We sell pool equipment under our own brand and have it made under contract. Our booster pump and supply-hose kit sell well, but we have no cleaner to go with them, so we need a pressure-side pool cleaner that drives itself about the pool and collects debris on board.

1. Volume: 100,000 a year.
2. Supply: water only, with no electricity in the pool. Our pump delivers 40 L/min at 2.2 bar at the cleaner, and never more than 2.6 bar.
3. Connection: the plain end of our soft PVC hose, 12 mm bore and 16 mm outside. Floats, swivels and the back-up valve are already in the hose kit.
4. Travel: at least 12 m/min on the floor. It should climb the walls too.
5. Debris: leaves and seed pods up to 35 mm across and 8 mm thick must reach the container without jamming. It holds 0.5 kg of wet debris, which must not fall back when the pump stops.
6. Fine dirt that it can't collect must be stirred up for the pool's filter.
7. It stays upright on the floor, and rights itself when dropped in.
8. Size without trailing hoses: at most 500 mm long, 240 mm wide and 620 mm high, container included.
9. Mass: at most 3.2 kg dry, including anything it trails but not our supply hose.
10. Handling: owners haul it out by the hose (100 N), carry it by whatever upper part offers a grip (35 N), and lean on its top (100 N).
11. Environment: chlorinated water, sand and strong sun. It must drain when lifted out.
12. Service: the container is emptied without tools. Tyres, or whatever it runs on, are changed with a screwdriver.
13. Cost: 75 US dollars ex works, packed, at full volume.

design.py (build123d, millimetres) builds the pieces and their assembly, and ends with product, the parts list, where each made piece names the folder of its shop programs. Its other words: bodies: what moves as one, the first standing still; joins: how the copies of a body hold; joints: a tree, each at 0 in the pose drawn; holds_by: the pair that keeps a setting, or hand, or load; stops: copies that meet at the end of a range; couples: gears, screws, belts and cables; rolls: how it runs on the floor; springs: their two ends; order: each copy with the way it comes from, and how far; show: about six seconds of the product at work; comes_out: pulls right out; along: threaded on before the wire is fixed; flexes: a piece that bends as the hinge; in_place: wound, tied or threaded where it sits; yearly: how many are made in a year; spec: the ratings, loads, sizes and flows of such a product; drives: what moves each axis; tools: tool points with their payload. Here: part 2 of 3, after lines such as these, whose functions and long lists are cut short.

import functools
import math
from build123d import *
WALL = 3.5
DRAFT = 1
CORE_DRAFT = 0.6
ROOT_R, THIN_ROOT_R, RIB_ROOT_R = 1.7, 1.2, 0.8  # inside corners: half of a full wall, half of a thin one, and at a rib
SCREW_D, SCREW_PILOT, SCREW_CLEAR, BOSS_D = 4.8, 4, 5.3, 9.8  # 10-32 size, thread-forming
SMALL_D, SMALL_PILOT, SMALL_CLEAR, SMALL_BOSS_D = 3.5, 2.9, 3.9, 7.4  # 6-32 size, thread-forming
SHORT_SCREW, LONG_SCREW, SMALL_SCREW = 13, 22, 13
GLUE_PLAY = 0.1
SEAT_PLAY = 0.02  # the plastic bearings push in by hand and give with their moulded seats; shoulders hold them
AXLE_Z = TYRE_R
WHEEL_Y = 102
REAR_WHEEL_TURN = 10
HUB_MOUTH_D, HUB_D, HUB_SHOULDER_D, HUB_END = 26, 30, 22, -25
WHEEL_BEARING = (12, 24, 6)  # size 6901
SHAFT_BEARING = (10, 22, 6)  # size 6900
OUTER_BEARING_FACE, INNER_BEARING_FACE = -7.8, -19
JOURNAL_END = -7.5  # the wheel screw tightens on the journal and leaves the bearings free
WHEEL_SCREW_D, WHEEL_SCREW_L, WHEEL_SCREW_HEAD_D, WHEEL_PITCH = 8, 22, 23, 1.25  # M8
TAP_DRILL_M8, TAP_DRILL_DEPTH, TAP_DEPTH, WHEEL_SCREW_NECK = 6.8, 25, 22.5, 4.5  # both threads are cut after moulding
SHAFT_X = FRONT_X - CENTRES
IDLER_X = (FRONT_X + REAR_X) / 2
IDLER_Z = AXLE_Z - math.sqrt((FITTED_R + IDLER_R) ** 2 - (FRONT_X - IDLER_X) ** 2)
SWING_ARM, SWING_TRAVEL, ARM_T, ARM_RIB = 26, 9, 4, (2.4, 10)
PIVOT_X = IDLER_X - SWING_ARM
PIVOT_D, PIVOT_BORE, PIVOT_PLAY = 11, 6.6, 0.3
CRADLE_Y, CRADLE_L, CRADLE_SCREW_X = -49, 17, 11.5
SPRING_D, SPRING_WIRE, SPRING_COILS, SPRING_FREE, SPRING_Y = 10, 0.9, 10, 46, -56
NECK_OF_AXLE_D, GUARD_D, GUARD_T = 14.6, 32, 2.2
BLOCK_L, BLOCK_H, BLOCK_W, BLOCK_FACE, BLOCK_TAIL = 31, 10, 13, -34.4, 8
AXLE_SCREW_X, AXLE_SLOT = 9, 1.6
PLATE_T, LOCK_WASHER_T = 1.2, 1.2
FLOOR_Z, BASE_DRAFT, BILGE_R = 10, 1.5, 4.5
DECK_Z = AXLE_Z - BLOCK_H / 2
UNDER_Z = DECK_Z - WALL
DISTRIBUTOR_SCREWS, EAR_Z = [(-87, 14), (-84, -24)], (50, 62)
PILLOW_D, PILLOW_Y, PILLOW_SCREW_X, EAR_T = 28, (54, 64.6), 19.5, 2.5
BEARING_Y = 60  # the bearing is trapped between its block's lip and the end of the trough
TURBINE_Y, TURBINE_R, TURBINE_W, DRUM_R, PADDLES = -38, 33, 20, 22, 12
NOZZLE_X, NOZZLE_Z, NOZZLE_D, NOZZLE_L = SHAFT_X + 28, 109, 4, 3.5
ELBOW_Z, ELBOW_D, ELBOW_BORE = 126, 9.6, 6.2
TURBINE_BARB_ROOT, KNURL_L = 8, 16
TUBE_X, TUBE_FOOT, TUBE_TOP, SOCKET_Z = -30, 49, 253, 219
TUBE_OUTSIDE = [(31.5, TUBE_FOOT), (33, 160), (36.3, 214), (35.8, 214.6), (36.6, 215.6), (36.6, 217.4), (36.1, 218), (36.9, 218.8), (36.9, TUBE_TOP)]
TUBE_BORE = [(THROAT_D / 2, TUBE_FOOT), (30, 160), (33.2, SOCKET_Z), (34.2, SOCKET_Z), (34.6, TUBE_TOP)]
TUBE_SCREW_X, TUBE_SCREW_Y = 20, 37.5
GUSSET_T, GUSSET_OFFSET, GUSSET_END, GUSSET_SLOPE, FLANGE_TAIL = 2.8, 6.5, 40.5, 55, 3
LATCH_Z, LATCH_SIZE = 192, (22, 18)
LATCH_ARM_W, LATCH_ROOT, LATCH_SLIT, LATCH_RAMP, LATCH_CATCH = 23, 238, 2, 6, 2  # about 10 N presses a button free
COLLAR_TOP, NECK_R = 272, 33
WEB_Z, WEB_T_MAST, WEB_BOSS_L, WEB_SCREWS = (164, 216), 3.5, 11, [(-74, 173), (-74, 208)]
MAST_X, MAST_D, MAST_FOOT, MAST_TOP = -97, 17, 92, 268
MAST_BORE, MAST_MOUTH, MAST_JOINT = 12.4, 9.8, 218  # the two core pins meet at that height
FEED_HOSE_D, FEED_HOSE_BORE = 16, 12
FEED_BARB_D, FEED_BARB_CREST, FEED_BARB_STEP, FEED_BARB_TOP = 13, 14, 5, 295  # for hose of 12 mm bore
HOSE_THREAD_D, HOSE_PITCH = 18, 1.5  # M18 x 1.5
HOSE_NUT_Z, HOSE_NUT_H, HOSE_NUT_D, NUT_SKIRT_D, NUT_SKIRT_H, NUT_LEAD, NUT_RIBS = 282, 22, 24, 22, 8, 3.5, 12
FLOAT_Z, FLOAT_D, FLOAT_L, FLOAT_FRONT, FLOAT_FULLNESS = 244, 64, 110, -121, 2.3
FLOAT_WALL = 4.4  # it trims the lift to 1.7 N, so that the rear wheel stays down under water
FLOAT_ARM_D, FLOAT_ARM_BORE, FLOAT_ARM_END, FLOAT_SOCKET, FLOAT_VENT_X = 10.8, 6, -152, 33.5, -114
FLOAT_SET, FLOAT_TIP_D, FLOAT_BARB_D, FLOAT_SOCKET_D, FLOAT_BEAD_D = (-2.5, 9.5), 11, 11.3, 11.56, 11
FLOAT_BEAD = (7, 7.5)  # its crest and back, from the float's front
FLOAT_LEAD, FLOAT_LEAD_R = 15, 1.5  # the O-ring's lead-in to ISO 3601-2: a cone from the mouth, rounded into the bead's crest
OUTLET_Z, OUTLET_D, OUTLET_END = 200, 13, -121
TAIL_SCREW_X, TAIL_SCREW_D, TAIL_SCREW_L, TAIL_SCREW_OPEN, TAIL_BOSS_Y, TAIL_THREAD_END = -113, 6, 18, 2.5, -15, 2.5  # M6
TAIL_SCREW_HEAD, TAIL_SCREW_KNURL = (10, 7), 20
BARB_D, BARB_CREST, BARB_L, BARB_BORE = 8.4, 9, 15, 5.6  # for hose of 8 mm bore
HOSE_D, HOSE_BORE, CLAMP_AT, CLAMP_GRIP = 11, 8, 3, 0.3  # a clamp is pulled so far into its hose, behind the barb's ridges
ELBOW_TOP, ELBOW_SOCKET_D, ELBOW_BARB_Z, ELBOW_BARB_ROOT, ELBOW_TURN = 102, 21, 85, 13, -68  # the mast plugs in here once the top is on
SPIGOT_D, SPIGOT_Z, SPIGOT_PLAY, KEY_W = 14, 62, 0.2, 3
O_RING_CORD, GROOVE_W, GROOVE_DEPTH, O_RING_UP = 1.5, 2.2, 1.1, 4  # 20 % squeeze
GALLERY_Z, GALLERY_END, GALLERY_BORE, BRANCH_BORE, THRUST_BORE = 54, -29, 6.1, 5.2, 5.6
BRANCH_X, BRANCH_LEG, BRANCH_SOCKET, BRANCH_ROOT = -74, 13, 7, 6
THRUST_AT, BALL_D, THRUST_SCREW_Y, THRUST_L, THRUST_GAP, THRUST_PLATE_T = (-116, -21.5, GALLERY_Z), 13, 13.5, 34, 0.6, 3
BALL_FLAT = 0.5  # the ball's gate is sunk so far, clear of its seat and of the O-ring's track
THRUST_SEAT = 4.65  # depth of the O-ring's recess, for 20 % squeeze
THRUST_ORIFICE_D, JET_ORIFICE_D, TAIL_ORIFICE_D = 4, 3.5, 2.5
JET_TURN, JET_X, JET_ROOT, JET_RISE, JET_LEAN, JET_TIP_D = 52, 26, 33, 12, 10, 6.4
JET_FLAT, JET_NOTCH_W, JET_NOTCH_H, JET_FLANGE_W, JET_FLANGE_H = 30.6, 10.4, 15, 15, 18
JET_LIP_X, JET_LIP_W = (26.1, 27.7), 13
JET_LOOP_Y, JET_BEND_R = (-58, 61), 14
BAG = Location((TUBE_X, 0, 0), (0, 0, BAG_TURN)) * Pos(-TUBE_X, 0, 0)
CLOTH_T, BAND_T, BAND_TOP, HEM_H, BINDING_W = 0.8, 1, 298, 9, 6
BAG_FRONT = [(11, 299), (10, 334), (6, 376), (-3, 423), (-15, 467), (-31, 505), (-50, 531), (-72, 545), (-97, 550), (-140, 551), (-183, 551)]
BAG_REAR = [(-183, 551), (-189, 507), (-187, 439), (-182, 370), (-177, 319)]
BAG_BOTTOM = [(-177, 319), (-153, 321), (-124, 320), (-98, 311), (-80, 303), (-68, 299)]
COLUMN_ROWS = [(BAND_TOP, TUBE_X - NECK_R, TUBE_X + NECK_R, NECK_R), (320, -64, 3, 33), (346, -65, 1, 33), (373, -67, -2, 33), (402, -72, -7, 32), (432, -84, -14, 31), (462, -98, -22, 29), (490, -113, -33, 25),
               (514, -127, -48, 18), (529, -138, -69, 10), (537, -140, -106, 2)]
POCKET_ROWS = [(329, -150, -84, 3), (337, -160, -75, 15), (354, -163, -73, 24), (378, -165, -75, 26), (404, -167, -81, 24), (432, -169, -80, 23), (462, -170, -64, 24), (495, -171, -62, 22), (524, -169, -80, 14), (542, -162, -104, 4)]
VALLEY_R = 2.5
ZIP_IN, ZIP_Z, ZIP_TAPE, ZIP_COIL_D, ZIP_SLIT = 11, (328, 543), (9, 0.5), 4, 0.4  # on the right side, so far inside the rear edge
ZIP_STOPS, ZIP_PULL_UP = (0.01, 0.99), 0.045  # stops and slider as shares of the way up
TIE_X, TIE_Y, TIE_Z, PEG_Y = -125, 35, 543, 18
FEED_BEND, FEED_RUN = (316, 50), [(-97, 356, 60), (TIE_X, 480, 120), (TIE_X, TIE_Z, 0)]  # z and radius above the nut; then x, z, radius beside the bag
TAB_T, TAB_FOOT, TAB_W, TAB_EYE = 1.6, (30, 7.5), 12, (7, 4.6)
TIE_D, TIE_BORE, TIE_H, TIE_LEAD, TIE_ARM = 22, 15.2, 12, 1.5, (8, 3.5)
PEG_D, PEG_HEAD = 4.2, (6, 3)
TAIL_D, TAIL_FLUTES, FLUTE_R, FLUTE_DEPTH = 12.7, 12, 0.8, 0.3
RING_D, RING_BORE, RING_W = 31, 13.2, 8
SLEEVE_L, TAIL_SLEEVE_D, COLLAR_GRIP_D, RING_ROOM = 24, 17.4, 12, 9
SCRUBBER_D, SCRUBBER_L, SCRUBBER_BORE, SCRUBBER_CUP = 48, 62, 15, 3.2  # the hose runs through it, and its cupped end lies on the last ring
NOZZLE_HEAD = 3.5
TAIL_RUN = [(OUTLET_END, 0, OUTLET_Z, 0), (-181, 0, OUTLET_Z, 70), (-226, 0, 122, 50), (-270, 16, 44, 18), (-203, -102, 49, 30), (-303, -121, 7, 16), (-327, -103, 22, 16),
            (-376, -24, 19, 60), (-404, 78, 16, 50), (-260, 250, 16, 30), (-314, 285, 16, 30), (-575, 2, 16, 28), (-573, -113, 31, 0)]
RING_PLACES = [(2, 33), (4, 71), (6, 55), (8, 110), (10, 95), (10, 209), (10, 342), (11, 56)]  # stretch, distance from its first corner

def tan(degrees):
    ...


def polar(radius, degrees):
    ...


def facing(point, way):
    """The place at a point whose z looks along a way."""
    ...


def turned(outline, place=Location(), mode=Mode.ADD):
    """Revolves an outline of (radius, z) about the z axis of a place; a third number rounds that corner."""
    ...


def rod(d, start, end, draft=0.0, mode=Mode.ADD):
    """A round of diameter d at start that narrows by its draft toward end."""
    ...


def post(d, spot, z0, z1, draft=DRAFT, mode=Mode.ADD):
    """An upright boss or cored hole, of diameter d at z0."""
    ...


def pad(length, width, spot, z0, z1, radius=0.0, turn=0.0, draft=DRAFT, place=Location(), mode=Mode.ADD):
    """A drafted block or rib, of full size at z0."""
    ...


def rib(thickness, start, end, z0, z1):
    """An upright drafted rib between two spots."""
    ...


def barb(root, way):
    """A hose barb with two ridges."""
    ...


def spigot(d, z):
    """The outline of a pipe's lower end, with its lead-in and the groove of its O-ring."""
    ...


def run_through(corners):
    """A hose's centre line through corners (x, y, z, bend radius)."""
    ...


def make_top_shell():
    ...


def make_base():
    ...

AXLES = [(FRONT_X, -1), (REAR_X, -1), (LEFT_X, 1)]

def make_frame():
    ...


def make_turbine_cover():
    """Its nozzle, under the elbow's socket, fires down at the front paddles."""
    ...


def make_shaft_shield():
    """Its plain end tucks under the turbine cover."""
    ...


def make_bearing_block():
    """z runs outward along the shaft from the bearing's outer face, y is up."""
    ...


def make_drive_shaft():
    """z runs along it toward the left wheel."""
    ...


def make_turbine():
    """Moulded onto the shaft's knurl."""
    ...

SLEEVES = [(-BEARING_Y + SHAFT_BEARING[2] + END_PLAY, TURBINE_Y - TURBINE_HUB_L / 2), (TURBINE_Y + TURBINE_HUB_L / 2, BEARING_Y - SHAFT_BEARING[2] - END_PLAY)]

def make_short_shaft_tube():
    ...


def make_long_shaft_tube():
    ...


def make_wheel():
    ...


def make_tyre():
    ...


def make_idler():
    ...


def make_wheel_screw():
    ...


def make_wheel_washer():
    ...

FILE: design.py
def journal(end, bore_end):
    """The cored stub that carries two wheel bearings."""
    r, neck = (WHEEL_BEARING[0] - SEAT_PLAY) / 2, NECK_OF_AXLE_D / 2
    turned([(0, JOURNAL_END), (r - 0.5, JOURNAL_END), (r, JOURNAL_END - 0.5), (r, HUB_END), (neck, HUB_END), (neck, end), (0, end)])
    rod(TAP_DRILL_M8 - 0.1, (0, 0, JOURNAL_END), (0, 0, bore_end), CORE_DRAFT, Mode.SUBTRACT)


def tapped_axle(moulding):
    """Its journal is tapped for the wheel screw, which touches nothing that turns."""
    with BuildPart() as part:
        add(moulding)
        for d, depth in ((TAP_DRILL_M8, TAP_DRILL_DEPTH), (WHEEL_SCREW_D, TAP_DEPTH)):
            rod(d, (0, 0, JOURNAL_END), (0, 0, JOURNAL_END - depth), mode=Mode.SUBTRACT)
    return part.part


def axle(guard, tail):
    """An axle on its slotted block; y is up."""
    upright = Plane.XZ.location
    with BuildPart() as part:
        for way in (-1, 1):
            pad(BLOCK_L + tail, BLOCK_W, (-tail / 2, BLOCK_FACE - BLOCK_W / 2), 0, way * BLOCK_H / 2, 1.5, place=upright)
        if guard:
            turned([(0, HUB_END - 0.8), (GUARD_D / 2, HUB_END - 1.1), (GUARD_D / 2, HUB_END - 0.5 - GUARD_T), (0, HUB_END - 0.8 - GUARD_T)])
        journal(BLOCK_FACE - 0.1, BLOCK_FACE - BLOCK_W)
        for way in (-1, 1):
            for x in (-AXLE_SCREW_X, AXLE_SCREW_X):
                pad(SCREW_CLEAR + AXLE_SLOT, SCREW_CLEAR, (x, BLOCK_FACE - BLOCK_W / 2), 0, way * BLOCK_H / 2, 2.5, draft=-DRAFT, place=upright, mode=Mode.SUBTRACT)
            if tail:
                pad(tail - 1.4, BLOCK_W - 5.4, (-(BLOCK_L + tail) / 2 + 1.6, BLOCK_FACE - BLOCK_W / 2), 0, way * BLOCK_H / 2, 1, draft=-DRAFT, place=upright, mode=Mode.SUBTRACT)
    return part.part


@functools.cache
def make_guarded_axle():
    return tapped_axle(axle(True, 0))


@functools.cache
def make_rear_axle():
    return tapped_axle(axle(False, BLOCK_TAIL))


def make_axle_plate():
    with BuildPart() as part:
        with BuildSketch():
            RectangleRounded(BLOCK_L - 1, BLOCK_W - 1, 1.5)
            with GridLocations(2 * AXLE_SCREW_X, 0, 2, 1):
                Circle(SCREW_CLEAR / 2, mode=Mode.SUBTRACT)
        extrude(amount=PLATE_T)
    return part.part


PIVOT_ENDS = (-WHEEL_Y - CRADLE_Y + CRADLE_L / 2 + 0.6, -WHEEL_Y - CRADLE_Y - CRADLE_L / 2 - 0.6)
SPRING_SEAT = -WHEEL_Y - SPRING_Y


def swing_axle_moulding():
    """The idler's journal on a ribbed yoke, with an arm on each side of the cradle. y is up."""
    upright, outside = Plane.XZ.location, BLOCK_FACE - 0.9
    near, far = PIVOT_ENDS
    inside, r, bar = far - 5.5, PIVOT_D / 2, SPRING_D / 2 + 0.7 + ARM_RIB[0]
    rib_t, rib_h = ARM_RIB
    with BuildPart() as part:
        for way in (-1, 1):
            for z0, z1, rib_z in ((outside - 0.5, near + 0.5, outside - 2), (far - 0.5, inside + 0.5, inside + 2)):
                pad(SWING_ARM, z0 - z1, (-SWING_ARM / 2, (z0 + z1) / 2), 0, way * ARM_T / 2, place=upright)
                pad(SWING_ARM + bar - 5, rib_t, ((bar - 5 - SWING_ARM) / 2 + 4.5, rib_z), 0, way * rib_h / 2, place=upright)
            pad(2 * bar - 2, outside - inside - 2, (0, (outside + inside) / 2), 0, way * ARM_T / 2, place=upright)
            for side in (-1, 1):
                pad(rib_t, outside - inside - 0.4, (side * (bar - rib_t / 2), (outside + inside) / 2), 0, way * (rib_h / 2 + 0.4), place=upright)
        journal(outside - 3, outside + 1)
        turned([(0, outside), (r + 1.5, outside), (r + 1.5, near), (r, near), (r, far), (r + 1.5, far), (r + 1.5, inside), (0, inside)], Location((-SWING_ARM, 0, 0)))
        rod(PIVOT_BORE, (-SWING_ARM, 0, inside), (-SWING_ARM, 0, outside), CORE_DRAFT, Mode.SUBTRACT)
        rod(SPRING_D - 2 * SPRING_WIRE - 0.6, (0, -ARM_T / 2, SPRING_SEAT), (0, -ARM_T / 2 - 3, SPRING_SEAT), 5)
        rod(3.6, (0, ARM_T / 2, SPRING_SEAT), (0, -ARM_T / 2 - 3, SPRING_SEAT), mode=Mode.SUBTRACT)
    return part.part


@functools.cache
def make_swing_axle():
    return tapped_axle(swing_axle_moulding())


def make_swing_bracket():
    """Caps the swing axle's pivot."""
    with BuildPart() as part:
        rod(PIVOT_D + PIVOT_PLAY + 4.4, (0, -CRADLE_L / 2, 0), (0, CRADLE_L / 2, 0))
        split(bisect_by=Plane.XY)
        with BuildSketch():
            RectangleRounded(2 * CRADLE_SCREW_X + 8.4, CRADLE_L - 3, 3)
            with GridLocations(2 * CRADLE_SCREW_X, 0, 2, 1):
                Circle(SMALL_CLEAR / 2, mode=Mode.SUBTRACT)
        extrude(amount=EAR_T)
        rod(PIVOT_D + PIVOT_PLAY, (0, -CRADLE_L, 0), (0, CRADLE_L, 0), mode=Mode.SUBTRACT)
    return part.part


SPRING_FITTED = IDLER_Z - ARM_T / 2 - FLOOR_Z - WALL


def make_swing_spring():
    with BuildPart() as part:
        Cylinder(SPRING_D / 2, SPRING_FITTED, align=(Align.CENTER, Align.CENTER, Align.MIN))
        Hole(SPRING_D / 2 - SPRING_WIRE)
    return part.part


# ================================================================ vacuum tube and bag
def radius_at(outline, z):
    (r0, z0), (r1, z1) = next(pair for pair in zip(outline, outline[1:]) if pair[0][1] <= z < pair[1][1])
    return r0 + (r1 - r0) * (z - z0) / (z1 - z0)


def solid_of(outline, grow=0.0):
    """An outline of (radius, z), closed along the axis."""
    return [(0, outline[0][1]), *[(r + grow, z) for r, z in outline], (0, outline[-1][1])]


def latch_oval(play, mode):
    with BuildSketch(Plane.XZ) as oval:
        with Locations((0, LATCH_Z)):
            Ellipse(LATCH_SIZE[0] / 2 + play, LATCH_SIZE[1] / 2 + play)
    return extrude(oval.sketch, 45, both=True, mode=mode)


def web(x0, x1, way):
    """The lap of mast and vacuum tube, on one side of y = 0."""
    with BuildSketch(Plane.XZ) as lap:
        with Locations(((x0 + x1) / 2, sum(WEB_Z) / 2)):
            RectangleRounded(x1 - x0, WEB_Z[1] - WEB_Z[0], 3)
    extrude(lap.sketch, WEB_T_MAST, dir=(0, way, 0), taper=2)


JETS = [Location((TUBE_X, 0, GALLERY_Z), (0, 0, JET_TURN + turn)) for turn in (180, 0)]


@functools.cache
def make_vacuum_tube():
    with BuildPart() as part:
        turned(solid_of(TUBE_OUTSIDE))
        web(WEB_SCREWS[0][0] - TUBE_X - 8, -25, 1)
        fillet(part.edges(Select.NEW).sort_by(SortBy.LENGTH)[-2:], THIN_ROOT_R)
        for x, z in WEB_SCREWS:
            rod(SMALL_BOSS_D + 0.6, (x - TUBE_X, 0, z), (x - TUBE_X, WEB_BOSS_L, z), DRAFT)
            rod(SMALL_PILOT, (x - TUBE_X, WEB_BOSS_L, z), (x - TUBE_X, 0, z), CORE_DRAFT, Mode.SUBTRACT)
        # flange
        with BuildPart():
            with BuildSketch(Plane.XY.offset(DECK_Z)):
                with Locations((-FLANGE_TAIL / 2, 0)):
                    RectangleRounded(2 * TUBE_SCREW_X + 11 + FLANGE_TAIL, 2 * TUBE_SCREW_Y + 11, 5)
                with GridLocations(2 * TUBE_SCREW_X, 2 * TUBE_SCREW_Y, 2, 2):
                    Circle(SCREW_CLEAR / 2, mode=Mode.SUBTRACT)
            extrude(amount=2 * EAR_T)
            for side in (-1, 1):
                split(bisect_by=Plane((0, side * (TUBE_SCREW_Y - 4), DECK_Z + EAR_T), z_dir=(0, side * tan(CORE_DRAFT), 1)), keep=Keep.BOTTOM)
        fillet(part.edges(Select.NEW).sort_by(SortBy.LENGTH)[-4:], THIN_ROOT_R)
        # gussets
        with BuildPart():
            foot, height = DECK_Z + EAR_T / 2, GUSSET_END * tan(GUSSET_SLOPE)
            for x in (-TUBE_SCREW_X - GUSSET_OFFSET, -TUBE_SCREW_X + GUSSET_OFFSET):
                for side in (-1, 1):
                    pad(GUSSET_T, height, (x, foot + height / 2), 0, side * GUSSET_END, draft=CORE_DRAFT, place=Plane.XZ.location)
            for side in (-1, 1):
                split(bisect_by=Plane((0, side * GUSSET_END, foot + EAR_T), z_dir=(0, side * tan(GUSSET_SLOPE), 1)), keep=Keep.BOTTOM)
        turned(solid_of(TUBE_BORE), mode=Mode.SUBTRACT)
        latch_oval(0.3, Mode.SUBTRACT)
        # each jet slides up a notch, with its flange on a flat
        for place in JETS:
            seat = Pos(-TUBE_X, 0, -GALLERY_Z) * place
            pad(8, JET_NOTCH_W + GLUE_PLAY, (JET_FLAT - 2, 0), TUBE_FOOT, TUBE_FOOT + JET_NOTCH_H, draft=CORE_DRAFT, place=seat, mode=Mode.SUBTRACT)
            pad(4, JET_FLANGE_W + 5, (JET_FLAT + 2, 0), TUBE_FOOT, TUBE_FOOT + JET_FLANGE_H + 0.3, draft=CORE_DRAFT, place=seat, mode=Mode.SUBTRACT)
    return part.part


COLLAR_OUTSIDE = [(radius_at(TUBE_BORE, LATCH_Z - 12) - 0.3, LATCH_Z - 12), (32.9, SOCKET_Z), (34, SOCKET_Z), (34, TUBE_TOP), (NECK_R, TUBE_TOP), (NECK_R, COLLAR_TOP)]
COLLAR_BORE = [(COLLAR_OUTSIDE[0][0] - 1.7, LATCH_Z - 12), (31.2, SOCKET_Z), (31.6, COLLAR_TOP)]


@functools.cache
def make_bag_collar():
    """Its two sprung buttons ride in on their ramps and latch in the vacuum tube's windows."""
    low, high = LATCH_Z - LATCH_SIZE[1] / 2, LATCH_Z + LATCH_SIZE[1] / 2
    with BuildPart() as buttons:
        turned(solid_of([(radius_at(COLLAR_OUTSIDE, low) - 0.3, low - 0.5), *[(radius_at(TUBE_BORE, z) + LATCH_CATCH, z) for z in (low + LATCH_RAMP, high + 1)]]))
        latch_oval(0, Mode.INTERSECT)
    with BuildPart() as part:
        turned(solid_of(COLLAR_OUTSIDE))
        add(buttons.part)
        turned(solid_of(COLLAR_BORE), mode=Mode.SUBTRACT)
        with BuildSketch(Plane.XZ):
            arm, slit = LATCH_ARM_W / 2, LATCH_ARM_W / 2 + LATCH_SLIT
            Polygon((arm, low - 5), (40, low - 5), (40, SOCKET_Z), (slit, SOCKET_Z), (slit, LATCH_ROOT), (arm, LATCH_ROOT), align=None)
            mirror(about=Plane.YZ)
        extrude(amount=40, both=True, mode=Mode.SUBTRACT)
    return part.part


def bag_outline():
    """The bag's outline above the neck, in x and z."""
    with BuildSketch(Plane.XY) as sketch:
        with BuildLine():
            for edge in (BAG_FRONT, BAG_REAR, BAG_BOTTOM):
                Spline(edge)
            Line(BAG_BOTTOM[-1], BAG_FRONT[0])
        make_face()
    return sketch.sketch


def oval(z, x0, x1, half):
    """A level oval section of the bag."""
    points = [Vector((x0 + x1) / 2 + s * (x1 - x0) / 2, -c * half, z) for c, s in (polar(1, 22.5 * k) for k in range(16))]
    return Face(Wire([Edge.make_spline(points, periodic=True, parameters=list(range(17)))]))


@functools.cache
def bag_body(grow):
    """The room in the filled bag, grown by the cloth: the rising column and the pocket behind it."""
    with BuildPart() as part:
        extrude(oval(BAND_TOP, TUBE_X - NECK_R - grow, TUBE_X + NECK_R + grow, NECK_R + grow), 70 - grow, dir=(0, 0, -1))
        for rows, foot in ((COLUMN_ROWS, 0), (POCKET_ROWS, -grow)):
            ends = [foot, *[0] * (len(rows) - 2), grow]
            loft([oval(z + end, x0 - grow, x1 + grow, half + grow) for (z, x0, x1, half), end in zip(rows, ends)])
        z, rear, _, half = COLUMN_ROWS[len(COLUMN_ROWS) // 2 + 1]
        valley = part.edges().sort_by_distance((rear, half, z))[0]
        fillet(valley, VALLEY_R - grow)
    return part.part


@functools.cache
def make_left_bag_panel():
    with BuildPart() as part:
        add(bag_body(CLOTH_T))
        split(bisect_by=Plane.XZ, keep=Keep.BOTTOM)
        extrude(Plane.XZ * bag_outline(), CLOTH_T, dir=(0, 1, 0))
        add(bag_body(0), mode=Mode.SUBTRACT)
        split(bisect_by=Plane.XY.offset(TUBE_TOP + 0.3))
    return part.part


@functools.cache
def make_right_bag_panel():
    """It is slit under the zip."""
    with BuildPart() as part:
        mirror(make_left_bag_panel(), about=Plane.XZ)
        with BuildSketch(along_zip(ZIP_STOPS[0])) as slit:
            Rectangle(ZIP_SLIT, 6 * CLOTH_T)
        sweep(slit.sketch, zip_line().trim(*ZIP_STOPS), mode=Mode.SUBTRACT)
    return part.part


@functools.cache
def make_bag_binding():
    """Straight tape, folded over the raw edges of both sides and sewn through."""
    with BuildPart() as part:
        with BuildSketch(Plane.XZ) as tape:
            for seam in (BAG_FRONT, BAG_REAR, BAG_BOTTOM):
                with BuildLine():
                    Spline(seam)
                trace(line_width=2 * BINDING_W)
            add(offset(bag_outline(), CLOTH_T, mode=Mode.PRIVATE), mode=Mode.INTERSECT)
        extrude(tape.sketch, 2 * CLOTH_T, both=True)
        extrude(Plane.XZ * bag_outline(), CLOTH_T, both=True, mode=Mode.SUBTRACT)
    return part.part


def make_bag_tab():
    """Its foot is sewn on the binding; y runs out along its tongue."""
    length, height = TAB_FOOT
    with BuildPart() as part:
        with BuildSketch(Plane.XZ):
            with Locations((0, height / 2)):
                Rectangle(length, height)
        extrude(amount=-TAB_T)
        fillet(part.edges().filter_by(Axis.Y).group_by(Axis.Z)[-1], 3)
        with BuildSketch() as tongue:
            eye = PEG_Y - 2 * CLOTH_T
            Polygon((-length / 2, 0), (length / 2, 0), (length / 2, TAB_T), (TAB_W / 2, 6), (TAB_W / 2, eye), (-TAB_W / 2, eye), (-TAB_W / 2, 6), (-length / 2, TAB_T), align=None)
            with Locations((0, eye)):
                Circle(TAB_W / 2)
            with Locations((0, eye - (TAB_EYE[0] - TAB_EYE[1]) / 2)):
                SlotOverall(*TAB_EYE, 90, mode=Mode.SUBTRACT)
        extrude(tongue.sketch, TAB_T, dir=(0, 0, 1))
    return part.part


def make_bag_tie_collar():
    """It grips the feed hose; its arm lies along x, and z is 0 under the bag's tab."""
    peg, (arm_w, arm_t), (head_d, head_h) = TIE_Y - PEG_Y, TIE_ARM, PEG_HEAD
    bore, neck = TIE_BORE / 2, TAB_T + 0.3
    with BuildPart() as part:
        turned([(0, -TIE_H), (TIE_D / 2, -TIE_H, 1), (TIE_D / 2, 0, 1), (0, 0)])
        for way in (-1, 1):
            pad(peg + PEG_D - bore, arm_t, ((peg + PEG_D + bore) / 2, -arm_t / 2), 0, way * arm_w / 2, place=Plane.XZ.location)
        turned([(0, -1), (PEG_D / 2, -1), (PEG_D / 2, neck), (head_d / 2, neck), (head_d / 2, neck + 0.8), (PEG_D / 2 - 0.5, neck + head_h), (0, neck + head_h)], Location((peg, 0, 0)))
        turned([(0, -TIE_H), (bore + 0.6, -TIE_H), (bore, TIE_LEAD - TIE_H), (bore + 0.12, 0), (0, 0)], mode=Mode.SUBTRACT)
    return part.part


def band(inside, height):
    """A strip of cloth sewn into a ring."""
    with BuildPart() as part:
        Cylinder(inside + BAND_T, height, align=(Align.CENTER, Align.CENTER, Align.MIN))
        Hole(inside)
    return part.part


BAND_R, BAND_H = NECK_R + CLOTH_T, BAND_TOP - TUBE_TOP - 0.3


def make_neck_band():
    return band(BAND_R, BAND_H)


def make_neck_hem():
    return band(BAND_R + BAND_T, HEM_H)


def zip_line():
    """The middle of the zip, on the right side's cloth."""
    line = Edge.make_spline([Vector(x + ZIP_IN, -CLOTH_T, z) for x, z in BAG_REAR[::-1]])
    return line.trim(*[(z - BAG_REAR[-1][1]) / line.length for z in ZIP_Z])


def along_zip(share):
    """z runs up the zip, and y into the cloth."""
    way = zip_line() % share
    return Plane(zip_line() @ share, x_dir=Vector(0, 1, 0).cross(way), z_dir=way).location


ZIP_COIL_Y = -ZIP_COIL_D / 2 - 0.2


def make_zip():
    """The coil on its tapes, with a stop at each end."""
    with BuildPart() as part:
        with BuildSketch(along_zip(0)):
            Rectangle(*ZIP_TAPE, align=(Align.CENTER, Align.MAX))
            with Locations((0, ZIP_COIL_Y)):
                Circle(ZIP_COIL_D / 2)
        sweep(path=zip_line())
        for share in ZIP_STOPS:
            with Locations(along_zip(share) * Pos(0, ZIP_COIL_Y, 0)):
                Box(ZIP_COIL_D + 2, ZIP_COIL_D - 0.2, 3)
    return part.part


def make_zip_pull():
    """The slider, which clasps the coil, and its tab; z runs up the zip."""
    depth = ZIP_COIL_D + 1
    with BuildPart() as part:
        with BuildSketch():
            with Locations((0, -ZIP_TAPE[1] - depth / 2)):
                RectangleRounded(8, depth, 1.2)
            with Locations((0, ZIP_COIL_Y)):
                Circle(ZIP_COIL_D / 2, mode=Mode.SUBTRACT)
        extrude(amount=5, both=True)
        with BuildSketch(Plane.XZ.offset(ZIP_TAPE[1] + depth)):
            with Locations((0, -10)):
                RectangleRounded(5, 26, 2)
            with Locations((0, -18), (0, -9)):
                SlotOverall(6, 2.4, 90, mode=Mode.SUBTRACT)
        extrude(amount=1.4)
    return part.part


# ================================================================ feed mast and float
def mast_passages(mode):
    """Its bore from below and from above, the tail's outlet, and the hollow in the float's arm."""
    return [post(MAST_BORE, (0, 0), MAST_FOOT, MAST_JOINT, CORE_DRAFT, mode), post(MAST_MOUTH, (0, 0), FEED_BARB_TOP, MAST_JOINT, CORE_DRAFT, mode),
            rod(BARB_BORE, (OUTLET_END - MAST_X - BARB_L, 0, OUTLET_Z), (0, 0, OUTLET_Z), CORE_DRAFT, mode),
            rod(FLOAT_ARM_BORE, (FLOAT_ARM_END - MAST_X, 0, FLOAT_Z), (-MAST_D / 2, 0, FLOAT_Z), CORE_DRAFT, mode)]

@functools.cache
def mast_moulding():
    r, arm_end, outlet_end, screw = MAST_D / 2, FLOAT_ARM_END - MAST_X, OUTLET_END - MAST_X, TAIL_SCREW_X - MAST_X
    root, crest, top, step = FEED_BARB_D / 2, FEED_BARB_CREST / 2, FEED_BARB_TOP, FEED_BARB_STEP
    arm, catch = FLOAT_ARM_D / 2, FLOAT_FRONT - FLOAT_SET[1] - FLOAT_BEAD[1] - MAST_X
    with BuildPart() as part:
        turned([*spigot(MAST_D, MAST_FOOT), (r, MAST_TOP, 0.5), (root, MAST_TOP), (root, top - 2 * step), (crest, top - 2 * step), (root, top - step), (crest, top - step), (FEED_HOSE_BORE / 2 - 0.1, top), (0, top)])
        web(0, WEB_SCREWS[0][0] - MAST_X + 6.5, -1)
        turned([*spigot(FLOAT_TIP_D, arm_end), (FLOAT_BARB_D / 2, catch - 0.15), (arm, catch + 0.1), (arm, 0), (0, 0)], facing((0, 0, FLOAT_Z), (1, 0, 0)))
        turned([(0, 0), (OUTLET_D / 2, 0), (OUTLET_D / 2, -outlet_end - 0.5), (BARB_D / 2, -outlet_end), (0, -outlet_end)], facing((0, 0, OUTLET_Z), (-1, 0, 0)))
        barb((outlet_end, 0, OUTLET_Z), (-1, 0, 0))
        rod(2 * TAIL_SCREW_D, (screw, 0, OUTLET_Z), (screw, TAIL_BOSS_Y, OUTLET_Z), DRAFT)
        mast_passages(Mode.SUBTRACT)
        rod(2, (FLOAT_VENT_X - MAST_X, 0, FLOAT_Z), (FLOAT_VENT_X - MAST_X, r, FLOAT_Z), -DRAFT, Mode.SUBTRACT)  # vents the float's socket
        rod(TAIL_SCREW_D - 1.2, (screw, TAIL_BOSS_Y, OUTLET_Z), (screw, 0, OUTLET_Z), CORE_DRAFT, Mode.SUBTRACT)
        for x, z in WEB_SCREWS:
            rod(SMALL_CLEAR, (x - MAST_X, 0, z), (x - MAST_X, -WEB_T_MAST, z), -DRAFT, Mode.SUBTRACT)
    return part.part


@functools.cache
def make_feed_mast():
    r, end = TAIL_SCREW_D / 2, TAIL_THREAD_END
    with BuildPart() as part:
        add(mast_moulding())
        tapping = [(0, TAIL_BOSS_Y), (r, TAIL_BOSS_Y), (r, end), (r - 0.5, end), (r - 0.5, end + 1.5), (0, end + 3)]
        turned(tapping, facing((TAIL_SCREW_X - MAST_X, 0, OUTLET_Z), (0, 1, 0)), Mode.SUBTRACT)
    return part.part


def hose_nut(bore, draft):
    """A plain skirt with a lead-in for the hose, and a ribbed band for the fingers."""
    skirt, band, mouth = NUT_SKIRT_D / 2, HOSE_NUT_D / 2 - 0.7, HOSE_THREAD_D / 2 + 0.5
    with BuildPart() as part:
        turned([(0, 0), (skirt - 0.2, 0), (skirt, NUT_SKIRT_H - 1), (band - 0.2, NUT_SKIRT_H), (band, HOSE_NUT_H), (0, HOSE_NUT_H)])
        for angle in range(0, 360, 360 // NUT_RIBS):
            pad(2, 2, polar(HOSE_NUT_D / 2 - 1, angle), HOSE_NUT_H, NUT_SKIRT_H + 1, turn=angle)
        post(bore, (0, 0), HOSE_NUT_H, 0, draft, Mode.SUBTRACT)
        turned([(0, 0), (mouth, 0), (mouth - 2, NUT_LEAD), (0, NUT_LEAD)], mode=Mode.SUBTRACT)
    return part.part


def make_hose_nut():
    """Its thread bites the feed hose and squeezes it onto the mast's barb."""
    return hose_nut(HOSE_THREAD_D, 0)


def egg(skin):
    """The float, skin inside its outside; z runs back from its front."""
    a, r, n = FLOAT_L / 2 - skin, FLOAT_D / 2 - skin, FLOAT_FULLNESS
    rays = [polar(1, 15 * k) for k in range(13)]
    points = [(r * s / (abs(c) ** n + s**n) ** (1 / n), FLOAT_L / 2 - a * c / (abs(c) ** n + s**n) ** (1 / n)) for c, s in rays[1:-1]]
    with BuildSketch(Plane.XZ) as section:
        with BuildLine():
            add(Edge.make_spline([Vector(p) for p in ((0, skin), *points, (0, FLOAT_L - skin))], [Vector(r / 4, 0), Vector(-r / 4, 0)], parameters=list(range(13)), scale=False))
            Line((0, skin), (0, FLOAT_L - skin))
        make_face()
    return revolve(section.sketch, Axis.Z, mode=Mode.PRIVATE)


@functools.cache
def make_float_front():
    """With the blind socket that the O-ring of the mast's arm grips, and the lip that is welded into the rear half."""
    bore, lip = FLOAT_SOCKET_D / 2, FLOAT_D / 2 - FLOAT_WALL / 2
    bead, (crest, back) = FLOAT_BEAD_D / 2, FLOAT_BEAD
    floor = bore - (FLOAT_SOCKET - back) * tan(0.5)
    with BuildPart() as room:
        add(egg(FLOAT_WALL))
        turned([(0, 0), (bore + 3.4, 0), (bore + 3.2, 5), (bore + 2.2, 7), (bore + 1.8, FLOAT_SOCKET + 2), (0, FLOAT_SOCKET + 2)], mode=Mode.SUBTRACT)
    with BuildPart() as part:
        add(egg(0))
        split(bisect_by=Plane.XY.offset(FLOAT_L / 2), keep=Keep.BOTTOM)
        add(room.part, mode=Mode.SUBTRACT)
        turned([(lip - 1.1, FLOAT_L / 2), (lip, FLOAT_L / 2), (lip - 0.1, FLOAT_L / 2 + 2), (lip - 0.95, FLOAT_L / 2 + 2)])
        turned([(0, 0), (bead + crest * tan(FLOAT_LEAD), 0), (bead, crest, FLOAT_LEAD_R), (bead, back, 0.3), (bore, back + 0.3), (floor, FLOAT_SOCKET), (0, FLOAT_SOCKET)], mode=Mode.SUBTRACT)
    return part.part


@functools.cache
def make_float_rear():
    lip = FLOAT_D / 2 - FLOAT_WALL / 2
    with BuildPart() as part:
        add(egg(0))
        split(bisect_by=Plane.XY.offset(FLOAT_L / 2))
        add(egg(FLOAT_WALL), mode=Mode.SUBTRACT)
        turned([(0, FLOAT_L / 2), (lip, FLOAT_L / 2), (lip - 0.1, FLOAT_L / 2 + 2.1), (0, FLOAT_L / 2 + 2.1)], mode=Mode.SUBTRACT)
    return part.part


# ================================================================ water circuit
def mast_elbow_passages(mode):
    socket = (MAST_D + SPIGOT_PLAY) / 2
    return [turned([(0, SPIGOT_Z), (4.5, SPIGOT_Z), (5.5, MAST_FOOT), (socket, MAST_FOOT), (socket, ELBOW_TOP - 0.8), (socket + 0.5, ELBOW_TOP), (0, ELBOW_TOP)], mode=mode),
            rod(BARB_BORE, (ELBOW_BARB_ROOT + BARB_L, 0, ELBOW_BARB_Z), (0, 0, ELBOW_BARB_Z), CORE_DRAFT, mode)]


@functools.cache
def make_mast_elbow():
    """The mast's foot: it feeds the turbine from its side and the distributor below."""
    socket = MAST_D / 2
    with BuildPart() as part:
        turned([*spigot(SPIGOT_D, SPIGOT_Z), (SPIGOT_D / 2, DECK_Z), (socket + 1, DECK_Z + 0.05), (socket + 1, DECK_Z + 2), (socket - 0.3, DECK_Z + 3),
                (socket - 0.3, MAST_FOOT - 3), (ELBOW_SOCKET_D / 2, MAST_FOOT - 1), (ELBOW_SOCKET_D / 2, ELBOW_TOP), (0, ELBOW_TOP)])
        with Locations((-SPIGOT_D / 2 - 0.5, 0, DECK_Z - 1)):  # key in the deck
            Box(3, KEY_W, 3)
        rod(HOSE_D, (0, 0, ELBOW_BARB_Z), (ELBOW_BARB_ROOT, 0, ELBOW_BARB_Z))
        barb((ELBOW_BARB_ROOT, 0, ELBOW_BARB_Z), (1, 0, 0))
        mast_elbow_passages(Mode.SUBTRACT)
    return part.part


def elbow_passages(root, leg, bore, mode):
    return [rod(BARB_BORE, (root + BARB_L, 0, 0), (-2, 0, 0), CORE_DRAFT, mode), rod(bore, (0, 0, leg), (0, 0, 0), CORE_DRAFT, mode)]


def elbow(root, leg, bore):
    """A leg or nozzle along z with a hose barb along x."""
    with BuildPart() as part:
        Sphere(ELBOW_D / 2)
        rod(ELBOW_D, (0, 0, 0), (root, 0, 0))
        barb((root, 0, 0), (1, 0, 0))
        turned([(0, 0), (ELBOW_D / 2, 0), (ELBOW_D / 2, leg - 0.8), (ELBOW_D / 2 - 0.8, leg), (0, leg)])
        elbow_passages(root, leg, bore, Mode.SUBTRACT)
    return part.part


@functools.cache
def make_turbine_elbow():
    return elbow(TURBINE_BARB_ROOT, ELBOW_Z - NOZZLE_Z, ELBOW_BORE)


JET_NOZZLE = Location((JET_X, 0, 0), (0, -JET_LEAN, 0))


def jet_inlet(mode):
    return rod(BARB_BORE, (JET_ROOT + BARB_L, 0, 0), (JET_X - 2.4, 0, 0), CORE_DRAFT, mode)


@functools.cache
def jet_moulding():
    """Its tongue fills the notch in the tube's wall, which lies between its lip and its flange; the base's funnel shuts the notch from below."""
    foot, upright = TUBE_FOOT - GALLERY_Z, Plane.XZ.location
    flange = JET_FLAT + JET_FLANGE_H * tan(CORE_DRAFT)
    with BuildPart() as part:
        with Locations(JET_NOZZLE):
            Sphere(ELBOW_D / 2 - 0.1)
        turned([(0, 0), (ELBOW_D / 2 - 0.3, 0), (JET_TIP_D / 2, JET_RISE, 0.5), (0, JET_RISE)], JET_NOZZLE)
        for way in (-1, 1):
            pad(JET_LIP_X[1] - JET_LIP_X[0], JET_NOTCH_H + 1, (sum(JET_LIP_X) / 2, foot + (JET_NOTCH_H + 1) / 2), 0, way * JET_LIP_W / 2, draft=CORE_DRAFT, place=upright)
            pad(JET_ROOT - flange, JET_FLANGE_H, ((JET_ROOT + flange) / 2, foot + JET_FLANGE_H / 2), 0, way * JET_FLANGE_W / 2, draft=CORE_DRAFT, place=upright)
        pad(flange - JET_LIP_X[1] + 1, JET_NOTCH_W, ((flange + JET_LIP_X[1]) / 2, 0), foot + 0.1, foot + JET_NOTCH_H - 0.05, draft=CORE_DRAFT)
        barb((JET_ROOT, 0, 0), (1, 0, 0))
        jet_inlet(Mode.SUBTRACT)
    return part.part


@functools.cache
def make_suction_jet():
    """The slanted orifice is drilled instead of cored"""
    with BuildPart() as part:
        add(jet_moulding())
        turned([(0, -JET_ORIFICE_D / 2 * tan(31)), (JET_ORIFICE_D / 2, 0), (JET_ORIFICE_D / 2, JET_RISE), (0, JET_RISE)], JET_NOZZLE, Mode.SUBTRACT)
    return part.part


@functools.cache
def make_jet_elbow():
    return elbow(BRANCH_ROOT, BRANCH_LEG, BRANCH_BORE)


GALLERY = Vector(MAST_X, 0, GALLERY_Z)
BRANCH_END = BRANCH_X - BRANCH_LEG + BRANCH_SOCKET - MAST_X


def thrust_flange(z0, z1):
    with BuildSketch(Plane(THRUST_AT, x_dir=(0, 1, 0), z_dir=(-1, 0, 0)).offset(z0)) as outline:
        SlotCenterToCenter(2 * THRUST_SCREW_Y, 8.4)
        Circle(BALL_D / 2 + 2.6)
    extrude(outline.sketch, z1 - z0)


def distributor_passages(mode):
    """The well under the mast, and the ways from it to the rear jet, the front jet and the thrust nozzle."""
    socket, floor = (SPIGOT_D + SPIGOT_PLAY) / 2, GALLERY_Z - 3.8
    well = [(0, floor), (socket - 0.9, floor, 0.6), (socket - 0.7, SPIGOT_Z - 0.5), (socket, SPIGOT_Z - 0.5), (socket, UNDER_Z - 0.8), (socket + 0.5, UNDER_Z), (0, UNDER_Z)]
    seat, bottom = (ELBOW_D + GLUE_PLAY) / 2, BRANCH_END - BRANCH_SOCKET
    branch = [(0, 0), (BRANCH_BORE / 2, 0), (BRANCH_BORE / 2 + 0.2, bottom), (seat, bottom), (seat + 0.1, BRANCH_END), (0, BRANCH_END)]
    return [turned(well, Location((MAST_X, 0, 0)), mode), rod(GALLERY_BORE, GALLERY + (0, GALLERY_END - BARB_L, 0), GALLERY, CORE_DRAFT, mode),
            turned(branch, facing(GALLERY, (1, 0, 0)), mode), rod(THRUST_BORE, THRUST_AT, (MAST_X, *THRUST_AT[1:]), CORE_DRAFT, mode)]


@functools.cache
def make_water_distributor():
    x, y, z = THRUST_AT
    rear = facing(THRUST_AT, (-1, 0, 0))
    with BuildPart() as part:
        post(SPIGOT_D + 5.6, (MAST_X, 0), GALLERY_Z, UNDER_Z)
        turned([(0, 0), (SPIGOT_D / 2 + 2.8, 0), (SPIGOT_D / 2 + 2.6, -6.5, 3), (0, -6.5)], Location(GALLERY))
        rod(HOSE_D, GALLERY, GALLERY + (0, GALLERY_END, 0))
        barb(GALLERY + (0, GALLERY_END, 0), (0, -1, 0))
        turned([(0, 0), (HOSE_D / 2, 0), (HOSE_D / 2, 7), (ELBOW_D / 2 + 2.2, 9), (ELBOW_D / 2 + 2.2, BRANCH_END), (0, BRANCH_END)], facing(GALLERY, (1, 0, 0)))
        # seat of the thrust nozzle
        turned([(0, 0), (BALL_D / 2 + 2.6, 0), (BALL_D / 2 + 2.6, -3), (HOSE_D / 2, -8.5), (HOSE_D / 2, x - MAST_X), (0, x - MAST_X)], rear)
        thrust_flange(-THRUST_PLATE_T, 0)
        for way in (-1, 1):
            rod(SMALL_BOSS_D, (x, y + way * THRUST_SCREW_Y, z), (x + 12, y + way * THRUST_SCREW_Y, z))
            rod(SMALL_PILOT, (x, y + way * THRUST_SCREW_Y, z), (x + 10.8, y + way * THRUST_SCREW_Y, z), CORE_DRAFT, Mode.SUBTRACT)
        # ears, on upright webs that hold it against the water's thrust
        for spot in DISTRIBUTOR_SCREWS:
            for end in EAR_Z:
                post(BOSS_D + 0.4, spot, GALLERY_Z, end)
                rib(WALL, (MAST_X, min(spot[1], 0)), spot, GALLERY_Z, end)
            for end in EAR_Z:
                post(SCREW_CLEAR, spot, GALLERY_Z, end, -DRAFT, Mode.SUBTRACT)
        distributor_passages(Mode.SUBTRACT)
        with Locations(rear):
            Sphere(BALL_D / 2 + 0.08, mode=Mode.SUBTRACT)
        turned([(0, 0), (BALL_D / 2 + 0.2, 0), (BALL_D / 2, -THRUST_SEAT), (0, -THRUST_SEAT)], rear, Mode.SUBTRACT)
    return part.part


@functools.cache
def make_thrust_nozzle():
    with BuildPart() as part:
        Sphere(BALL_D / 2)
        split(bisect_by=Plane.YZ.offset(BALL_D / 2 - BALL_FLAT), keep=Keep.BOTTOM)
        turned([(0, 0), (4, 0), (3.6, THRUST_L, 0.6), (0, THRUST_L)])
        turned([(0, -BALL_D), (3.3, -BALL_D), (3, 2), (2.6, 5), (2.3, THRUST_L - 3), (THRUST_ORIFICE_D / 2, THRUST_L - 2), (THRUST_ORIFICE_D / 2, THRUST_L), (0, THRUST_L)], mode=Mode.SUBTRACT)
    return part.part


@functools.cache
def make_thrust_plate():
    """Two screws draw it onto the nozzle's ball."""
    with BuildPart() as part:
        with BuildSketch(Plane.XY.offset(THRUST_GAP)):
            SlotCenterToCenter(2 * THRUST_SCREW_Y, 8.4)
            Circle(BALL_D / 2 + 2.6)
            with GridLocations(2 * THRUST_SCREW_Y, 0, 2, 1):
                Circle(SMALL_CLEAR / 2, mode=Mode.SUBTRACT)
        extrude(amount=THRUST_PLATE_T)
        Sphere(BALL_D / 2, mode=Mode.SUBTRACT)
    return part.part


# ================================================================ hoses and tail
def hose(corners, d=HOSE_D, bore=HOSE_BORE, flutes=0):
    line = run_through(corners)
    with BuildPart() as part:
        with BuildSketch(line ^ 0):
            Circle(d / 2)
            Circle(bore / 2, mode=Mode.SUBTRACT)
            if flutes:
                with PolarLocations(d / 2 + FLUTE_R - FLUTE_DEPTH, flutes, 180 / flutes):
                    Circle(FLUTE_R, mode=Mode.SUBTRACT)
        sweep(path=line)
    return part.part


ELBOW_WAY = Vector(*polar(1, ELBOW_TURN), 0)
ELBOW_BARB = Vector(MAST_X, 0, ELBOW_BARB_Z) + ELBOW_WAY * ELBOW_BARB_ROOT
TURBINE_BARB = Vector(NOZZLE_X - TURBINE_BARB_ROOT, TURBINE_Y, ELBOW_Z)


def make_turbine_hose():
    return hose([(*ELBOW_BARB, 0), (*(ELBOW_BARB + ELBOW_WAY * 40), 33), (-28, -52, 114, 50), (20, TURBINE_Y, ELBOW_Z, 50), (*TURBINE_BARB, 0)])


def to_jet(k):
    """The last two corners of the tube to jet k."""
    y = JET_LOOP_Y[k]
    return [(TUBE_X + y / tan(JET_TURN), y, GALLERY_Z, JET_BEND_R), (*(JETS[k] * Pos(JET_ROOT, 0, 0)).position, 0)]


def make_rear_jet_tube():
    return hose([(MAST_X, GALLERY_END, GALLERY_Z, 0), (MAST_X, JET_LOOP_Y[0], GALLERY_Z, JET_BEND_R), *to_jet(0)])


def make_front_jet_tube():
    return hose([(BRANCH_X, BRANCH_ROOT, GALLERY_Z, 0), (BRANCH_X, 36, GALLERY_Z, 24), (-52, JET_LOOP_Y[1], GALLERY_Z, 24), *to_jet(1)])


@functools.cache
def make_feed_hose():
    """The barb swells its end, which rises into the nut's thread; it then goes up the bag's left side."""
    r, thread, swollen = FEED_HOSE_D / 2, HOSE_THREAD_D / 2, math.sqrt(FEED_HOSE_D**2 - FEED_HOSE_BORE**2 + FEED_BARB_D**2) / 2
    beside = [(*(BAG * Pos(x, TIE_Y, z)).position, radius) for x, z, radius in FEED_RUN]
    with BuildPart() as part:
        add(hose([(MAST_X, 0, MAST_TOP, 0), (MAST_X, 0, *FEED_BEND), *beside], FEED_HOSE_D, FEED_HOSE_BORE))
        turned([(r - 1, MAST_TOP), (swollen, MAST_TOP), (swollen, HOSE_NUT_Z), (thread, HOSE_NUT_Z + 1), (thread, FEED_BARB_TOP), (r - 1, FEED_BARB_TOP + 4)], Location((MAST_X, 0, 0)))
    return part.part


@functools.cache
def make_sweep_hose():
    return hose(TAIL_RUN, TAIL_D, flutes=TAIL_FLUTES)


def clamp(hose_d, width, lock):
    """A nylon band with its ratchet lock on top."""
    with BuildPart() as part:
        with BuildSketch():
            Circle(hose_d / 2 + 1.2)
            with Locations((0, hose_d / 2 + lock[1] / 2)):
                RectangleRounded(*lock, 1)
            Circle(hose_d / 2 - CLAMP_GRIP, mode=Mode.SUBTRACT)
        extrude(amount=width / 2, both=True)
    return part.part


def make_hose_clamp():
    return clamp(HOSE_D, 3.6, (5, 4))


def make_sweep_hose_clamp():
    return clamp(TAIL_D, 7, (14, 7))


def make_wear_ring():
    with BuildPart() as part:
        turned([(RING_BORE / 2, -RING_W / 2, 1.5), (RING_D / 2, -RING_W / 2, 3.9), (RING_D / 2, RING_W / 2, 3.9), (RING_BORE / 2, RING_W / 2, 1.5)])
    return part.part


def make_hose_collar():
    """It grips the tail beside a wear ring; z runs away from the ring."""
    bore, r = COLLAR_GRIP_D / 2, TAIL_SLEEVE_D / 2
    with BuildPart() as part:
        turned([(bore + 0.4, 0), (r, 0, 0.8), (r - 0.4, SLEEVE_L, 0.8), (bore + 0.4, SLEEVE_L), (bore, SLEEVE_L - 1), (bore, 1)])
    return part.part


@functools.cache
def make_tail_nozzle():
    """A barb in the tail's end. Its orifice opens at the very tip, clear of the scrubber, and pushes back with 1 N."""
    r, orifice = TAIL_SLEEVE_D / 2, TAIL_ORIFICE_D / 2
    with BuildPart() as part:
        barb((0, 0, 0), (0, 0, -1))
        turned([(0, 0), (r, 0), (r, NOZZLE_HEAD, 1.2), (0, NOZZLE_HEAD)])
        turned([(0, -BARB_L), (BARB_BORE / 2, -BARB_L), (BARB_BORE / 2 - 0.2, -2), (orifice, NOZZLE_HEAD - 2), (orifice, NOZZLE_HEAD), (0, NOZZLE_HEAD)], mode=Mode.SUBTRACT)
    return part.part


def make_tail_scrubber():
    """It is stretched over the nozzle and the last two collars."""
    bore, cup, r = SCRUBBER_BORE / 2, RING_D / 2 + 0.2, SCRUBBER_D / 2
    with BuildPart() as part:
        turned([(bore, SCRUBBER_CUP), (cup, SCRUBBER_CUP), (cup + 0.2, 0), (r, 0, 5), (r, SCRUBBER_L, 5), (bore, SCRUBBER_L)])
    return part.part


# ================================================================ standard parts
def pan_screw(d, length, head_d, head_h):
    point = 0.4 * d
    with BuildPart() as part:
        turned([(0, -length), (d / 2 - point, -length), (d / 2, 2 * point - length), (d / 2, 0), (head_d / 2, 0), (head_d / 2, head_h, 0.45 * head_h), (0, head_h)])
        for turn in (0, 90):
            pad(0.5 * head_d, 0.22 * d, (0, 0), head_h, 0.35 * head_h, turn=turn, draft=5, mode=Mode.SUBTRACT)
    return part.part


def make_short_screw():
    return pan_screw(SCREW_D, SHORT_SCREW, 9.1, 3.98)


def make_long_screw():
    return pan_screw(SCREW_D, LONG_SCREW, 9.1, 3.98)


def make_small_screw():
    return pan_screw(SMALL_D, SMALL_SCREW, 6.6, 2.9)


def make_tail_screw():
    """It throttles the tail's outlet, from wide open to a quarter of the flow."""
    r, (d, height) = TAIL_SCREW_D / 2, TAIL_SCREW_HEAD
    with BuildPart() as part:
        turned([(0, -TAIL_SCREW_L), (r - 0.4, -TAIL_SCREW_L), (r, 0.4 - TAIL_SCREW_L), (r, 0), (d / 2, 0, 0.5), (d / 2, height, 0.8), (0, height)])
        with BuildSketch():
            with PolarLocations(d / 2, TAIL_SCREW_KNURL):
                RegularPolygon(0.4, 4)
        extrude(amount=height, mode=Mode.SUBTRACT)
        for turn in (0, 90):
            pad(0.6 * d, 1.3, (0, 0), height, height - 3, turn=turn, draft=5, mode=Mode.SUBTRACT)
    return part.part


def o_ring(d):
    """As it lies in the groove of a spigot."""
    with BuildPart() as part:
        Torus(d / 2 - GROOVE_DEPTH + O_RING_CORD / 2, O_RING_CORD / 2)
    return part.part


def make_mast_o_ring():
    return o_ring(MAST_D)


def make_float_o_ring():
    return o_ring(FLOAT_TIP_D)


def make_thrust_o_ring():
    """It lies in the corner of the thrust nozzle's seat."""
    with BuildPart() as part:
        Torus((BALL_D - O_RING_CORD) / 2, O_RING_CORD / 2)
    return part.part


def make_elbow_o_ring():
    return o_ring(SPIGOT_D)


def make_lock_washer():
    with BuildPart() as part:
        Cylinder(4.6, LOCK_WASHER_T, align=(Align.CENTER, Align.CENTER, Align.MIN))
        Hole(2.55)
    return part.part


def race(size, outer):
    """The inner ring, or the outer ring with the balls, of a ball bearing."""
    bore, outside, width = size
    land, middle = bore / 2 + 1.9, width / 2
    raceway = [(land, middle - 1.2), (land - 0.6, middle - 0.6), (land - 0.6, middle + 0.6), (land, middle + 1.2)]
    with BuildPart() as part:
        if outer:
            turned([(land + 0.1, 0.3), (outside / 2 - 1.9, 0.3), (outside / 2 - 1.9, 0), (outside / 2, 0, 0.3), (outside / 2, width, 0.3), (outside / 2 - 1.9, width),
                    (outside / 2 - 1.9, width - 0.3), (land + 0.1, width - 0.3), *[(r + 0.1, z) for r, z in raceway[::-1]]])
        else:
            turned([(bore / 2, 0), (land, 0), *raceway, (land, width), (bore / 2, width)])
    return part.part


def make_wheel_bearing_inner():
    return race(WHEEL_BEARING, False)


def make_wheel_bearing_outer():
    return race(WHEEL_BEARING, True)


def make_shaft_bearing_inner():
    return race(SHAFT_BEARING, False)


def make_shaft_bearing_outer():
    return race(SHAFT_BEARING, True)


# ================================================================ places
def across(x, y, z, side):
    """A place on an axis across the body whose z looks out to that side, with y up."""
    return Plane((x, y, z), x_dir=(-side, 0, 0), z_dir=(0, side, 0)).location


def along_tail(stretch, distance):
    a, b = Vector(TAIL_RUN[stretch][:3]), Vector(TAIL_RUN[stretch + 1][:3])
    return facing(a + (b - a).normalized() * distance, b - a)


UNDER = Rot(180, 0, 0)
WHEELS = [across(x, side * WHEEL_Y, AXLE_Z, side) for x, side in AXLES]
RIMS = [place * Rot(0, 0, turn) for place, turn in zip(WHEELS, (0, REAR_WHEEL_TURN, 0))]
IDLER = across(IDLER_X, -WHEEL_Y, IDLER_Z, -1)
HUBS = [*WHEELS, IDLER]
HUB_BEARINGS = [place * Pos(0, 0, face - WHEEL_BEARING[2]) for place in HUBS for face in (OUTER_BEARING_FACE, INNER_BEARING_FACE)]
PILLOWS = [across(SHAFT_X, side * BEARING_Y, AXLE_Z, side) for side in (-1, 1)]
SHAFT = across(SHAFT_X, 0, AXLE_Z, 1)
PLATE_Z = DECK_Z + BLOCK_H
THRUST = Plane(THRUST_AT, x_dir=(0, 1, 0), z_dir=(-1, 0, 0)).location
FLOAT = facing((FLOAT_FRONT, 0, FLOAT_Z), (-1, 0, 0))
JET_BARBS = [Pos(MAST_X, GALLERY_END, GALLERY_Z) * Rot(0, 0, -90), JETS[0] * Pos(JET_ROOT, 0, 0), Pos(BRANCH_X, BRANCH_ROOT, GALLERY_Z) * Rot(0, 0, 90), JETS[1] * Pos(JET_ROOT, 0, 0)]
TAIL_END = facing(TAIL_RUN[-1][:3], Vector(TAIL_RUN[-1][:3]) - Vector(TAIL_RUN[-2][:3]))
RINGS = [along_tail(*place) for place in RING_PLACES]
COLLARS = [*[ring * turn * Pos(0, 0, RING_ROOM / 2) for ring in RINGS for turn in (UNDER, Rot(0, 0, 0))], TAIL_END * UNDER]
TAIL_SCREW_AT = (TAIL_SCREW_X, TAIL_THREAD_END - 0.5 - TAIL_SCREW_OPEN - TAIL_SCREW_L, OUTLET_Z)

if __name__ == "__main__":
    wheel, tyre, guarded_axle, axle_plate = make_wheel(), make_tyre(), make_guarded_axle(), make_axle_plate()
    wheel_screw, wheel_washer, bearing_block, jet = make_wheel_screw(), make_wheel_washer(), make_bearing_block(), make_suction_jet()
    wheel_inner, wheel_outer, shaft_inner, shaft_outer = make_wheel_bearing_inner(), make_wheel_bearing_outer(), make_shaft_bearing_inner(), make_shaft_bearing_outer()
    short_screw, long_screw, small_screw, lock_washer = make_short_screw(), make_long_screw(), make_small_screw(), make_lock_washer()
    wear_ring, hose_collar, hose_clamp = make_wear_ring(), make_hose_collar(), make_hose_clamp()
    assembly = Compound(children=[
        Location() * make_frame(),  # Frame-1
        Location() * make_base(),  # Base-1
        Location() * make_top_shell(),  # Top shell-1
        Location((TUBE_X, 0, 0)) * make_vacuum_tube(),  # Vacuum tube-1
        Location((MAST_X, 0, 0)) * make_feed_mast(),  # Feed mast-1
        Location() * make_feed_hose(),  # Feed hose-1
        Location((MAST_X, 0, HOSE_NUT_Z)) * make_hose_nut(),  # Hose nut-1
        Location((MAST_X, 0, 0), (0, 0, ELBOW_TURN)) * make_mast_elbow(),  # Mast elbow-1
        Location((MAST_X, 0, MAST_FOOT + O_RING_UP)) * make_mast_o_ring(),  # Mast O-ring-1
        Location((MAST_X, 0, SPIGOT_Z + O_RING_UP)) * make_elbow_o_ring(),  # Elbow O-ring-1
        Location() * make_water_distributor(),  # Water distributor-1
        Plane((BRANCH_X, 0, GALLERY_Z), x_dir=(0, 1, 0), z_dir=(-1, 0, 0)).location * make_jet_elbow(),  # Jet elbow-1
        *[place * jet for place in JETS],  # Suction jet
        Location() * make_rear_jet_tube(),  # Rear jet tube-1
        Location() * make_front_jet_tube(),  # Front jet tube-1
        THRUST * Pos(0, 0, O_RING_CORD / 2 - THRUST_SEAT) * make_thrust_o_ring(),  # Thrust O-ring-1
        THRUST * make_thrust_nozzle(),  # Thrust nozzle-1
        THRUST * make_thrust_plate(),  # Thrust plate-1
        SHAFT * make_drive_shaft(),  # Drive shaft-1
        SHAFT * Pos(0, 0, TURBINE_Y) * make_turbine(),  # Turbine-1
        SHAFT * Pos(0, 0, SLEEVES[0][0]) * make_short_shaft_tube(),  # Short shaft tube-1
        SHAFT * Pos(0, 0, SLEEVES[1][0]) * make_long_shaft_tube(),  # Long shaft tube-1
        *[place * bearing_block for place in PILLOWS],  # Bearing block
        *[place * Pos(0, 0, -SHAFT_BEARING[2]) * shaft_inner for place in PILLOWS],  # Shaft bearing inner
        *[place * Pos(0, 0, -SHAFT_BEARING[2]) * shaft_outer for place in PILLOWS],  # Shaft bearing outer
        Location() * make_turbine_cover(),  # Turbine cover-1
        Location((NOZZLE_X, TURBINE_Y, ELBOW_Z), (0, 180, 0)) * make_turbine_elbow(),  # Turbine elbow-1
        Location() * make_turbine_hose(),  # Turbine hose-1
        Plane(ELBOW_BARB + ELBOW_WAY * CLAMP_AT, x_dir=Vector(0, 0, 1).cross(ELBOW_WAY), z_dir=ELBOW_WAY).location * hose_clamp,  # Hose clamp-1
        Plane(TURBINE_BARB - (CLAMP_AT, 0, 0), x_dir=(0, 0, -1), z_dir=(1, 0, 0)).location * hose_clamp,  # Hose clamp-2
        *[root * Plane((CLAMP_AT, 0, 0), x_dir=(0, -1, 0), z_dir=(1, 0, 0)).location * hose_clamp for root in JET_BARBS],  # Hose clamp
        Location() * make_shaft_shield(),  # Shaft shield-1
        *[place * wheel for place in RIMS],  # Wheel
        *[place * tyre for place in RIMS],  # Tyre
        IDLER * make_idler(),  # Idler-1
        *[place * guarded_axle for place in WHEELS[::2]],  # Guarded axle
        WHEELS[1] * make_rear_axle(),  # Rear axle-1
        IDLER * make_swing_axle(),  # Swing axle-1
        Location((PIVOT_X, CRADLE_Y, IDLER_Z)) * make_swing_bracket(),  # Swing bracket-1
        Location((IDLER_X, SPRING_Y, FLOOR_Z + WALL)) * make_swing_spring(),  # Swing spring-1
        *[place * wheel_inner for place in HUB_BEARINGS],  # Wheel bearing inner
